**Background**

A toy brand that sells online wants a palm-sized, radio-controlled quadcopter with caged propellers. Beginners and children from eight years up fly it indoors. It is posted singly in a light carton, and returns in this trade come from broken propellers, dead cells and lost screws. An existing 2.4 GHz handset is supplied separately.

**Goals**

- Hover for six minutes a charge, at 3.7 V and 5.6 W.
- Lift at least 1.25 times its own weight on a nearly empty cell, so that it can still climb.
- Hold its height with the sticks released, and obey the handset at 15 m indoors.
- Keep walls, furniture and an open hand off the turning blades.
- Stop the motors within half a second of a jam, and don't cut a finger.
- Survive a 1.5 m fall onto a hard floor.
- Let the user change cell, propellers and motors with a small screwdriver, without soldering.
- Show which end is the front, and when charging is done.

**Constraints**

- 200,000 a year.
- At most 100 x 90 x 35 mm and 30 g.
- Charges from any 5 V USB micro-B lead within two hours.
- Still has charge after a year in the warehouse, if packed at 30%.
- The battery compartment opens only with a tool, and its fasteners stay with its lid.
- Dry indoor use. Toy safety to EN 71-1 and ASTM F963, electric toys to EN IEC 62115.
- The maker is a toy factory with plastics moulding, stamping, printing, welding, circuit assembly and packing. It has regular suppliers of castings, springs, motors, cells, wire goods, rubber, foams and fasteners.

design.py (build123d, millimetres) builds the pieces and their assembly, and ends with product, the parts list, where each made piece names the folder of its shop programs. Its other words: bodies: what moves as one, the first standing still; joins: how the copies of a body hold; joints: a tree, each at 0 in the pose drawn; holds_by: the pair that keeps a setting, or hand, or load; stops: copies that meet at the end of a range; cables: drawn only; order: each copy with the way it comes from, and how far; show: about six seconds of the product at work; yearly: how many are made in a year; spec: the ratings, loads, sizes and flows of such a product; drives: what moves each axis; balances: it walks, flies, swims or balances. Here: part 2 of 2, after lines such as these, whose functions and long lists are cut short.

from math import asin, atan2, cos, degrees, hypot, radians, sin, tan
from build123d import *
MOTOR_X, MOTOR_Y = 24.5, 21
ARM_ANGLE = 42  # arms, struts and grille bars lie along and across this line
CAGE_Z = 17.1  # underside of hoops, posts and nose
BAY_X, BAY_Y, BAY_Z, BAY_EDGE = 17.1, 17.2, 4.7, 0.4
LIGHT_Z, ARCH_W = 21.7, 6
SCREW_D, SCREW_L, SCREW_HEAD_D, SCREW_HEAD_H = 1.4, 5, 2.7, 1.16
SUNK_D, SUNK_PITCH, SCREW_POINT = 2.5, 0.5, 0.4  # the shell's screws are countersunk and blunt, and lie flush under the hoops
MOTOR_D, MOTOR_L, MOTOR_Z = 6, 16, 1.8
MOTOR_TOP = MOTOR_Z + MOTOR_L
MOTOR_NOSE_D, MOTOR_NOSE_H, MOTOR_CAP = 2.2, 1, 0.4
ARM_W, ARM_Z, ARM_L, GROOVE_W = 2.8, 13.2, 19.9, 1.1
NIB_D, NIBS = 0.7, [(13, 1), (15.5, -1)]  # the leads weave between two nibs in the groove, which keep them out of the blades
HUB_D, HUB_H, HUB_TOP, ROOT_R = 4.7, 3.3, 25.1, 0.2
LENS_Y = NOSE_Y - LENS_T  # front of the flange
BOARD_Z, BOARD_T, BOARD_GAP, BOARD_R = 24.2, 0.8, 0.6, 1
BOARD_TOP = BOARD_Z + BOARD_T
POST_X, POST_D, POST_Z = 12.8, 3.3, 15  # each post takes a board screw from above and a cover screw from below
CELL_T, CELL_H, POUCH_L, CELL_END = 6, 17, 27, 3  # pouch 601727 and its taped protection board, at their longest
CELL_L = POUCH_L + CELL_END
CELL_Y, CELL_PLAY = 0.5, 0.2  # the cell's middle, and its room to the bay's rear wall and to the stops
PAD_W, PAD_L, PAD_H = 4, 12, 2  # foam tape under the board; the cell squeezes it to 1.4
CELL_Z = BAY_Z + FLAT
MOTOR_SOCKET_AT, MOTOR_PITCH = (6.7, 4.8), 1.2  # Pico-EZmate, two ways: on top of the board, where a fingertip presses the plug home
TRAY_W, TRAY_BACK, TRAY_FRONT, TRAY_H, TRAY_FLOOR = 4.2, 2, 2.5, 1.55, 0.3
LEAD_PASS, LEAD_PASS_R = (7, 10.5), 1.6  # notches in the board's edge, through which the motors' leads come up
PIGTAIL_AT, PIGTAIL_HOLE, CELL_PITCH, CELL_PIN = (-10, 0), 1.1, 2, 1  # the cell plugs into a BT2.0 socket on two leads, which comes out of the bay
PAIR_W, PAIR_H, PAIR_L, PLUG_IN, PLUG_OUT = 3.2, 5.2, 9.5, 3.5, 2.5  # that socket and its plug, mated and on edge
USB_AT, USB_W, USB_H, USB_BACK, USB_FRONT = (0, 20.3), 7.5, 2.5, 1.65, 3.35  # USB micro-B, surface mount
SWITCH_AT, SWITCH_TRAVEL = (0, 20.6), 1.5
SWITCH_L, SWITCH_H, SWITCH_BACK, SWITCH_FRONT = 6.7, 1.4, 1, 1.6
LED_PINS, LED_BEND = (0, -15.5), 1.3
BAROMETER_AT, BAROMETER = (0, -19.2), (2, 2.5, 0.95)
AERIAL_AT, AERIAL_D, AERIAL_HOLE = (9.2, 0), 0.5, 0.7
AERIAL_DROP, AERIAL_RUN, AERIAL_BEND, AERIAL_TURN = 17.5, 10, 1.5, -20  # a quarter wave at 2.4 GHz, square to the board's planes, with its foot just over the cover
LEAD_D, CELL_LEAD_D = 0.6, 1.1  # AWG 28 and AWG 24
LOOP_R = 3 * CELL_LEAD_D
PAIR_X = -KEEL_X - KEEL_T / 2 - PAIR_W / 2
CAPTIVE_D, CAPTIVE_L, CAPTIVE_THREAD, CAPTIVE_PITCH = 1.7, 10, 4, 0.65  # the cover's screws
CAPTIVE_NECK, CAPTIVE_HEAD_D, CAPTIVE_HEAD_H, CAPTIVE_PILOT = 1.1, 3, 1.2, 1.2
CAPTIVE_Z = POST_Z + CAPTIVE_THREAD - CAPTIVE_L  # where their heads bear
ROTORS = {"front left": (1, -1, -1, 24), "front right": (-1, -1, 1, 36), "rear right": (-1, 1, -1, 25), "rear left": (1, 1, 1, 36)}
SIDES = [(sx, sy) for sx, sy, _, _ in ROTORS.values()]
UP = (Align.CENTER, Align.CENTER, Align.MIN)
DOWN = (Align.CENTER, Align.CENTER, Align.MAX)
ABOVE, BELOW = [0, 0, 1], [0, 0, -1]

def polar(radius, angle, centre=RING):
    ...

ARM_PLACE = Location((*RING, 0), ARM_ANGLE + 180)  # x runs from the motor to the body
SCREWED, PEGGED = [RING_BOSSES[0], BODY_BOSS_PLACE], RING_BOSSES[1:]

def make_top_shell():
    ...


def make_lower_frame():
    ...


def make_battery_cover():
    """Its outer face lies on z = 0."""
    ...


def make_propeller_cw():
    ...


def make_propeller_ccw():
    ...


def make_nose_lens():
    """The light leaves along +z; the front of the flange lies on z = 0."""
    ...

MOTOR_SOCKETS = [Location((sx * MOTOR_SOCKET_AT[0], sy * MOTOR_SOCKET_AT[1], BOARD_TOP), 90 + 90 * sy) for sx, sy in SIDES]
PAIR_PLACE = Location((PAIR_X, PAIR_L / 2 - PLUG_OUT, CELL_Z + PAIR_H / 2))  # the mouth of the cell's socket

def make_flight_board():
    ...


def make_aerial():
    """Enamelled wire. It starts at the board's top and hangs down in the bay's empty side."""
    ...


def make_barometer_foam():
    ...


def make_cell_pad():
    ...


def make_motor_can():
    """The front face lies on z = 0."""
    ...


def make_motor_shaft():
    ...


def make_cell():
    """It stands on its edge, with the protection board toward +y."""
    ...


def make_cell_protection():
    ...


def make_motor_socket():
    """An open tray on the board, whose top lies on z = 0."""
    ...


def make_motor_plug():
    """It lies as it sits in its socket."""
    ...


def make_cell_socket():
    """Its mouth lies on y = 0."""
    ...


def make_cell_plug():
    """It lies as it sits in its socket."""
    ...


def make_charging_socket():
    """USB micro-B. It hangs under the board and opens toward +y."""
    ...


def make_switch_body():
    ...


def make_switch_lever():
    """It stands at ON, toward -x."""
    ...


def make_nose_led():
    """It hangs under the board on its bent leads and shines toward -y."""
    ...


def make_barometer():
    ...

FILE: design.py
def pan_head(diameter, height):
    with BuildPart() as head:
        Cylinder(diameter / 2, height, align=UP)
        fillet(head.edges().group_by(Axis.Z)[-1], 0.45 * height)
        with Locations((0, 0, height)), PolarLocations(0, 2, 0, 180):  # cross recess
            Box(0.55 * diameter, 0.35, 0.6 * height, align=DOWN, mode=Mode.SUBTRACT)
    return head.part


def make_board_screw():
    with BuildPart() as screw:
        with BuildSketch(Plane.XZ):
            Polygon((0, 0), (0, -SCREW_L), (0.1 * SCREW_D, -SCREW_L), (SCREW_D / 2, 0.8 * SCREW_D - SCREW_L), (SCREW_D / 2, 0), align=None)
        revolve(axis=Axis.Z)
        add(pan_head(SCREW_HEAD_D, SCREW_HEAD_H))
    return screw.part


def make_cover_screw():
    """A captive screw: its neck is thinner than its thread's root."""
    with BuildPart() as screw:
        with Locations((0, 0, -CAPTIVE_L)):
            Cylinder(CAPTIVE_D / 2, CAPTIVE_THREAD, align=UP)
        chamfer(screw.edges().group_by(Axis.Z)[0], SCREW_POINT)
        Cylinder(CAPTIVE_NECK / 2, CAPTIVE_L - CAPTIVE_THREAD, align=DOWN)
        add(pan_head(CAPTIVE_HEAD_D, CAPTIVE_HEAD_H))
    return screw.part


def make_shell_screw():
    """The head's flat top lies on z = 0."""
    with BuildPart() as screw:
        Cylinder(SCREW_D / 2, SCREW_L, align=DOWN)
        chamfer(screw.edges().group_by(Axis.Z)[0], SCREW_POINT)
        Cone(SCREW_D / 2, SUNK_D / 2, (SUNK_D - SCREW_D) / 2, align=DOWN)
        with PolarLocations(0, 2, 0, 180):  # cross recess
            Box(0.55 * SUNK_D, 0.35, 0.5, align=DOWN, mode=Mode.SUBTRACT)
    return screw.part


def rotor_place(name, z):
    sx, sy, _, angle = ROTORS[name]
    return Location((sx * MOTOR_X, sy * MOTOR_Y, z), angle)


def unit(x, y, z):
    return list(Vector(x, y, z).normalized())


def motor_lead(number, second):
    """From the brush cap, up the fin, along the arm, up past the board's edge and into the plug; the two leads lie one behind the other."""
    sx, sy = SIDES[number]
    x, y, z = (MOTOR_SOCKETS[number] * Location((MOTOR_PITCH * (second - 0.5), -TRAY_FRONT, (TRAY_FLOOR + TRAY_H) / 2))).position
    shift = 0.7 * (abs(x) < MOTOR_SOCKET_AT[0])

    def on_arm(along, height, forward, up, aside=0.0):
        spot = (ARM_PLACE * Location((along, aside))).position
        dx, dy = polar(forward, ARM_ANGLE + 180, (0, 0))
        return ["frame", [sx * spot.X, sy * spot.Y, height], unit(sx * dx, sy * dy, up)]

    return [on_arm(0.2 - 1.5 * shift, MOTOR_Z + MOTOR_CAP, 1, -1.5), on_arm(2.4, 1.05 - shift, 1, 0), on_arm(4.3 + shift, 3.1, 0.1, 1), on_arm(5.4 + shift, 12, 0.15, 1),
            on_arm(9, 15.2 - shift, 1, 0), *[on_arm(along, 15.2 - shift, 1, 0, -side * NIB_D / 4) for along, side in NIBS], on_arm(ARM_L - 0.5, 15.2 - shift, 1, 0),
            on_arm(ARM_L + 2.6 + shift, 18 - shift / 2, 0.1, 1), ["frame", [x, sy * LEAD_PASS[1], BOARD_Z - 0.6], ABOVE], ["frame", [x, y, z], [0, -sy, 0]]]


def plug_end(side, second, x):
    """The last half loop of a lead, into the tail of the cell's plug (side 1) or of its socket (side -1), and the level that it starts from."""
    y, z = side * PAIR_L / 2, PAIR_PLACE.position.Z + CELL_PITCH * (second - 0.5)
    level = z + 2 * LOOP_R
    return [["frame", [x, y, level], [0, side, 0]], ["frame", [x, y + side * LOOP_R, z + LOOP_R], BELOW], ["frame", [PAIR_X, y, z], [0, -side, 0]]], level


def cell_lead(second):
    """From the protection board, folded in an S beside the pouch."""
    x, aside = -CELL_T / 2 - 0.7, PAIR_X + 1 - 1.3 * second
    end, level = plug_end(1, second, aside)
    top = level + 2 * LOOP_R - 0.8 * second
    return [["frame", [-CELL_T / 2 + 0.1, (CELL_L - CELL_END) / 2, top], unit(-0.5, -1, 0)], ["frame", [x, POUCH_L / 3, top], [0, -1, 0]],
            ["frame", [x - second, PAIR_L / 2, top], unit(-0.3 * second, -1, 0)], ["frame", [aside + 0.4, PAIR_L / 2 - LOOP_R, (top + level) / 2], BELOW], *end]


def pigtail(second):
    """From the board, folded in an S: 30 mm, so that the plug is pulled outside the bay."""
    end, level = plug_end(-1, second, PAIR_X - 0.3 + 1.5 * second)
    x, y = PIGTAIL_AT[0], CELL_PITCH * (0.5 - second)
    bend = PAIR_PLACE.position.Z + CELL_PITCH / 2 + 3 * LOOP_R  # both leads bend about y = 0 at this height
    return [["frame", [x, y, BOARD_Z], unit(0, 0.8, -1)], ["frame", [x + 0.6, bend - level, bend], BELOW],
            ["frame", [x + 2.3 + 0.6 * second, 0, level], unit(0.5, -1, 0)], *end]


if __name__ == "__main__":
    can, shaft, motor_socket, motor_plug = make_motor_can(), make_motor_shaft(), make_motor_socket(), make_motor_plug()
    prop_cw, prop_ccw = make_propeller_cw(), make_propeller_ccw()
    board_screw, cover_screw, shell_screw = make_board_screw(), make_cover_screw(), make_shell_screw()
    clockwise, anticlockwise = ([name for name in ROTORS if ROTORS[name][2] == hand] for hand in (-1, 1))
    shell_screws = [(sx * place.position.X, sy * place.position.Y) for place in SCREWED for sx, sy in SIDES]
    assembly = Compound(children=[
        Location() * make_lower_frame(),  # Lower frame-1
        Location() * make_top_shell(),  # Top shell-1
        Location((0, 0, BAY_Z)) * make_battery_cover(),  # Battery cover-1
        *[rotor_place(name, MOTOR_TOP) * can for name in clockwise],  # Motor can CW
        *[rotor_place(name, MOTOR_TOP) * shaft for name in clockwise],  # Motor shaft CW
        *[rotor_place(name, HUB_TOP) * prop_cw for name in clockwise],  # Propeller CW
        *[rotor_place(name, MOTOR_TOP) * can for name in anticlockwise],  # Motor can CCW
        *[rotor_place(name, MOTOR_TOP) * shaft for name in anticlockwise],  # Motor shaft CCW
        *[rotor_place(name, HUB_TOP) * prop_ccw for name in anticlockwise],  # Propeller CCW
        Location((0, -LENS_Y, LIGHT_Z), (90, 0, 0)) * make_nose_lens(),  # Nose lens-1
        Location((0, 0, BOARD_Z - PAD_H), 90) * make_cell_pad(),  # Cell pad-1
        Location((0, CELL_Y, CELL_Z)) * make_cell(),  # Cell-1
        Location((0, CELL_Y, CELL_Z)) * make_cell_protection(),  # Cell protection-1
        Location((0, 0, BOARD_Z)) * make_flight_board(),  # Flight board-1
        *[place * motor_socket for place in MOTOR_SOCKETS],  # Motor socket
        *[place * motor_plug for place in MOTOR_SOCKETS],  # Motor plug
        PAIR_PLACE * make_cell_socket(),  # Cell socket-1
        PAIR_PLACE * make_cell_plug(),  # Cell plug-1
        Location((*USB_AT, BOARD_Z)) * make_charging_socket(),  # Charging socket-1
        Location((*LED_PINS, BOARD_Z)) * make_nose_led(),  # Nose LED-1
        Location((*AERIAL_AT, BOARD_TOP), AERIAL_TURN) * make_aerial(),  # Aerial-1
        Location((*SWITCH_AT, BOARD_TOP)) * make_switch_body(),  # Switch body-1
        Location((*SWITCH_AT, BOARD_TOP)) * make_switch_lever(),  # Switch lever-1
        Location((*BAROMETER_AT, BOARD_TOP)) * make_barometer(),  # Barometer-1
        Location((*BAROMETER_AT, BOARD_TOP + BAROMETER[2])) * make_barometer_foam(),  # Barometer foam-1
        *[Location((x, 0, BOARD_TOP)) * board_screw for x in (-POST_X, POST_X)],  # Board screw
        *[Location((x, 0, CAPTIVE_Z), (180, 0, 0)) * cover_screw for x in (-POST_X, POST_X)],  # Cover screw
        *[Location((x, y, CAGE_Z), (180, 0, 0)) * shell_screw for x, y in shell_screws],  # Shell screw
    ])

MOTOR = "coreless motor 6 x 16, shaft 0.8, 3.7 V, 0.85 A, 1.6 ohm, 55000 rpm free"
MOTOR_CW = MOTOR + ", clockwise type (seen on the shaft), red plus and blue minus lead"
MOTOR_CCW = MOTOR + ", anticlockwise type (seen on the shaft), white plus and black minus lead"
CELL = "lithium polymer pouch cell 601727, 6 x 17 x 30, 3.7 V, 180 mAh, 25 C, 55 C in bursts, with protection board and thermistor"  # the thermistor trips that board itself: two leads
SWITCH = "slide switch SPDT, surface mount without pegs, 6.7 x 2.6, 2.5 mm lever, 1.5 mm travel, detented, 0.3 A"
FOUR = (1, 2, 3, 4)
CANS, SHAFTS, PROPELLERS = ([f"{piece} {copy}" for copy in ("CW-1", "CCW-1", "CW-2", "CCW-2")] for piece in ("Motor can", "Motor shaft", "Propeller"))  # in the order of ROTORS


def throttle(*turns):
    return {name: 360 * n * ROTORS[name][2] for name, n in zip(ROTORS, turns)}


product = {
    "name": "Caged mini quadcopter",
    "yearly": 200000,
    "balances": True,
    "pieces": {
        "Lower frame": {"folder": "lower_frame", "material": "PP", "finish": "#2b2b2d plastic"},  # impact copolymer
        "Top shell": {"folder": "top_shell", "material": "PP", "finish": "#2b2b2d plastic"},  # impact copolymer
        "Battery cover": {"folder": "battery_cover", "material": "PP", "finish": "#2b2b2d plastic"},  # impact copolymer
        "Propeller CW": {"folder": "propeller_cw", "material": "PP", "finish": "#8cc42c plastic"},
        "Propeller CCW": {"folder": "propeller_ccw", "material": "PP", "finish": "#8cc42c plastic"},
        "Nose lens": {"folder": "nose_lens", "material": "PC", "finish": "clear"},
        "Flight board": {"folder": "flight_board", "material": "FR4", "finish": "green"},
        "Aerial": {"folder": "aerial", "material": "copper", "finish": "copper"},
        "Barometer foam": {"folder": "barometer_foam", "material": "foam", "finish": "black foam"},
        "Cell pad": {"folder": "cell_pad", "material": "foam", "finish": "black foam"},
        "Motor can CW": {"bought": MOTOR_CW, "material": "steel, nickel plated", "finish": "nickel", "grams": 1.7},
        "Motor shaft CW": {"bought": MOTOR_CW, "material": "stainless steel", "finish": "steel", "grams": 0.09},
        "Motor can CCW": {"bought": MOTOR_CCW, "material": "steel, nickel plated", "finish": "nickel", "grams": 1.7},
        "Motor shaft CCW": {"bought": MOTOR_CCW, "material": "stainless steel", "finish": "steel", "grams": 0.09},
        "Cell": {"bought": CELL, "material": "foil pouch, lithium polymer", "finish": "silver foil", "grams": 4.2},
        "Cell protection": {"bought": CELL, "material": "circuit board under polyimide tape", "finish": "yellow tape", "grams": 0.4},
        "Motor socket": {"bought": "board socket Pico-EZmate 78171, surface mount, 2 pins, 1.2 mm, 3 A", "material": "LCP", "finish": "black plastic", "grams": 0.03},
        "Motor plug": {"bought": "keyed wire plug Pico-EZmate 78172, 2 pins, 1.2 mm, 3 A", "material": "LCP", "finish": "white plastic", "grams": 0.02},
        "Cell socket": {"bought": "wire socket BT2.0 on a 30 mm pigtail, 2 solid pins, 2 mm, 9 A, 15 A in bursts", "material": "PA6", "finish": "white plastic", "grams": 0.3},
        "Cell plug": {"bought": "keyed wire plug BT2.0, 2 pins, 2 mm, 9 A, 15 A in bursts", "material": "PA6", "finish": "white plastic", "grams": 0.1},
        "Charging socket": {"bought": "board socket USB micro-B 47346, surface mount, 5 V 1.8 A", "material": "stainless steel", "finish": "steel", "grams": 0.2},
        "Nose LED": {"bought": "LED 3 mm, white, 3 V 20 mA, with formed leads", "material": "epoxy", "finish": "clear", "grams": 0.08},
        "Switch body": {"bought": SWITCH, "material": "zinc steel", "finish": "zinc steel", "grams": 0.08},
        "Switch lever": {"bought": SWITCH, "material": "pom", "finish": "black plastic", "grams": 0.01},
        "Barometer": {"bought": "barometer chip BMP280, 3 V", "material": "steel lid on laminate", "finish": "steel", "grams": 0.01},
        "Board screw": {"bought": "TAPPING 1.4x5"},
        "Cover screw": {"bought": "captive thread-forming screw 1.7 x 10, thread 4 long, neck 1.1, pan head, cross recess", "material": "steel, zinc plated", "finish": "zinc steel", "grams": 0.16,
                        "threads": [{"male": True, "d": CAPTIVE_D, "pitch": -CAPTIVE_PITCH, "from": [0, 0, CAPTIVE_THREAD - CAPTIVE_L], "to": [0, 0, -CAPTIVE_L]}]},
        "Shell screw": {"bought": "countersunk thread-forming screw 1.4 x 5, blunt, cross recess", "material": "steel, zinc plated", "finish": "zinc steel", "grams": 0.055,
                        "threads": [{"male": True, "d": SCREW_D, "pitch": -SUNK_PITCH, "from": [0, 0, (SCREW_D - SUNK_D) / 2], "to": [0, 0, -SCREW_L]}]},
    },
    "bodies": {"frame": ["Lower frame-1"], **{f"{name} rotor": [shaft, prop] for name, shaft, prop in zip(ROTORS, SHAFTS, PROPELLERS)}, "lever": ["Switch lever-1"]},
    "joins": [
        *[[can, "Lower frame-1", kind] for can in CANS for kind in ("press", "snap")],
        *[[prop, shaft, "press"] for prop, shaft in zip(PROPELLERS, SHAFTS)],
        *[[f"Motor plug-{n}", f"Motor socket-{n}", "press"] for n in FOUR],  # a plug holds by its friction ribs and sprung contacts, and pulls out by hand
        ["Cell plug-1", "Cell socket-1", "press"],  # held by its sprung contacts
        ["Cell socket-1", "Battery cover-1", "snap"],
        *[[part, "Flight board-1", "solder"] for part in (*[f"Motor socket-{n}" for n in FOUR], "Charging socket-1", "Nose LED-1", "Aerial-1", "Switch body-1", "Barometer-1")],
        ["Barometer foam-1", "Barometer-1", "glue"],  # both foams are self-adhesive
        ["Cell pad-1", "Flight board-1", "glue"],
        ["Cell protection-1", "Cell-1", "glue"],  # the cell's maker welds it to the tabs and tapes it on
    ],
    "joints": [
        *[{"name": name, "type": "hinge", "on": "frame", "moves": f"{name} rotor", "at": list(rotor_place(name, MOTOR_TOP).position), "axis": ABOVE} for name in ROTORS],
        {"name": "power switch", "type": "slide", "on": "frame", "moves": "lever", "at": [*SWITCH_AT, BOARD_TOP + SWITCH_H / 2], "axis": [1, 0, 0], "range": [0, SWITCH_TRAVEL], "holds_by": ["Switch lever-1", "Switch body-1"]},
    ],
    "stops": [{"joint": "power switch", "at": end, "between": ["Switch lever-1", "Switch body-1"]} for end in (0, SWITCH_TRAVEL)],
    # Direct drive. Full throttle on a full cell, with 0.2 ohm in cell and plug: 0.45 mN m at 35,000 rpm and 0.8 A lifts 10.3 g a rotor, 1.6 times the weight in all;
    # at half charge 9.1 g (1.4 times), and nearly empty 8.6 g. Hover: 0.28 mN m at 27,500 rpm. Stall: 1.4 mN m
    "drives": [{"joint": name, "by": [can, shaft], "rated": 0.00045, "peak": 0.0014, "speed": 210000, "brake": False} for name, can, shaft in zip(ROTORS, CANS, SHAFTS)],
    # Rails: VBAT, 3.7 V from the cell through the pigtail at J5, feeds the motors on an inner plane: 1.5 A in the hover, 3.2 A at full throttle (the cell gives 4.5 A),
    #     9.3 A at most with all four stalled (the cell gives 9.9 A in bursts).
    #   VSW, 3.7 V through SW1 at ON, 50 mA, feeds the nose and tail lights and the regulator U5. +3V0, from U5, 35 mA, feeds controller U1, gyro U2, radio U3 and barometer U4.
    #   VUSB, 5 V from any micro-B lead through J6, a suppressor and a damping resistor, feeds the charger U6. That gives the cell 180 mA up to 4.2 V, through SW1 at OFF only.
    #     A red LED behind the nose lens glows until the cell is full, and U1 doesn't start the motors while it senses VUSB.
    #     Without VUSB, Q5 parts that LED from U6, so that the cell doesn't drain on the shelf.
    # Motors 1 to 4, 2.3 A each at stall (2.6 A on a full cell): MOSFETs Q1 to Q4 (5 A) with flywheel diodes, sockets J1 to J4 (3 A), two AWG 28 leads each.
    #   Motors 1 and 3 are the clockwise type, 2 and 4 the anticlockwise. There are no brakes or encoders.
    # Jam: U1 reads each motor's current at its own shunt, R21 to R24, and cuts all four when one has drawn over 1.5 A for 0.2 s, which warms it by 2 K.
    # Stop: SW1 carries no motor current. At OFF it cuts the controller, and the gate pull-downs hold the motors off. The cell's protection board trips on a short circuit.
    "cables": [
        *[{"d": LEAD_D, "finish": f"{colour} pvc", "through": motor_lead(k, second)}
          for k, (_, _, hand, _) in enumerate(ROTORS.values()) for second, colour in enumerate(("white", "black") if hand > 0 else ("red", "blue"))],
        *[{"d": CELL_LEAD_D, "finish": f"{colour} silicone", "through": lead(second)} for lead in (cell_lead, pigtail) for second, colour in enumerate(("red", "black"))],
    ],
    "order": [
        {"put": ["Lower frame-1"]},
        *[{"put": [can, shaft], "from": ABOVE, "travel": 20} for can, shaft in zip(CANS, SHAFTS)],
        {"put": ["Nose lens-1"], "from": ABOVE, "travel": 10},
        {"group": "electronics", "steps": [
            {"put": ["Flight board-1"]},
            {"put": ["Barometer-1", *[f"Motor socket-{n}" for n in FOUR]], "from": ABOVE, "travel": 5},
            {"put": ["Switch body-1", "Switch lever-1"], "from": ABOVE, "travel": 5},
            {"put": ["Charging socket-1", "Nose LED-1", "Aerial-1"], "from": BELOW, "travel": 8},
            {"put": ["Barometer foam-1"], "from": ABOVE, "travel": 5},
            {"put": ["Cell pad-1"], "from": BELOW, "travel": 8},
        ]},
        {"put": ["@electronics"], "from": ABOVE, "travel": 22},  # the pigtail drops through the bay, and the motors' leads stand out through the walls' notches
        {"put": ["Board screw-1", "Board screw-2"], "from": ABOVE, "travel": 8},
        {"put": [f"Motor plug-{n}" for n in FOUR], "from": ABOVE, "travel": 2},
        {"put": PROPELLERS, "from": ABOVE, "travel": 10},
        {"put": ["Top shell-1"], "from": ABOVE, "travel": 15},
        {"put": [f"Shell screw-{n}" for n in range(1, 9)], "from": BELOW, "travel": 23},
        {"put": ["Cell-1", "Cell protection-1"], "from": BELOW, "travel": 24},
        {"group": "cover", "steps": [  # just outside the bay, on the slack of the leads
            {"put": ["Battery cover-1"]},
            {"put": ["Cover screw-1", "Cover screw-2"], "from": BELOW, "travel": 16},  # screwed through their keepers
            {"put": ["Cell socket-1"], "from": ABOVE, "travel": 6},
            {"put": ["Cell plug-1"], "from": [0, 1, 0], "travel": 4},
        ]},
        {"put": ["@cover"], "from": BELOW, "travel": 15},
    ],
    "show": [
        {"move": {"power switch": SWITCH_TRAVEL}, "seconds": 0.3},
        {"move": {"power switch": 0}, "seconds": 0.3},
        {"light": True, "seconds": 0.4},
        {"move": throttle(1, 1, 1, 1), "seconds": 1, "steady": True},  # spin up
        {"move": throttle(5, 5, 5, 5), "seconds": 1.5, "steady": True},  # climb
        {"move": throttle(7, 7, 9, 9), "seconds": 1.2, "steady": True},  # pitch forward
        {"move": throttle(11, 9, 13, 11), "seconds": 1.3, "steady": True},  # yaw
    ],
    "spec": {"size": [87, 80, 29.5], "grams": 25, "volts": 3.7, "watts": 5.6, "run_hours": 0.1},
}
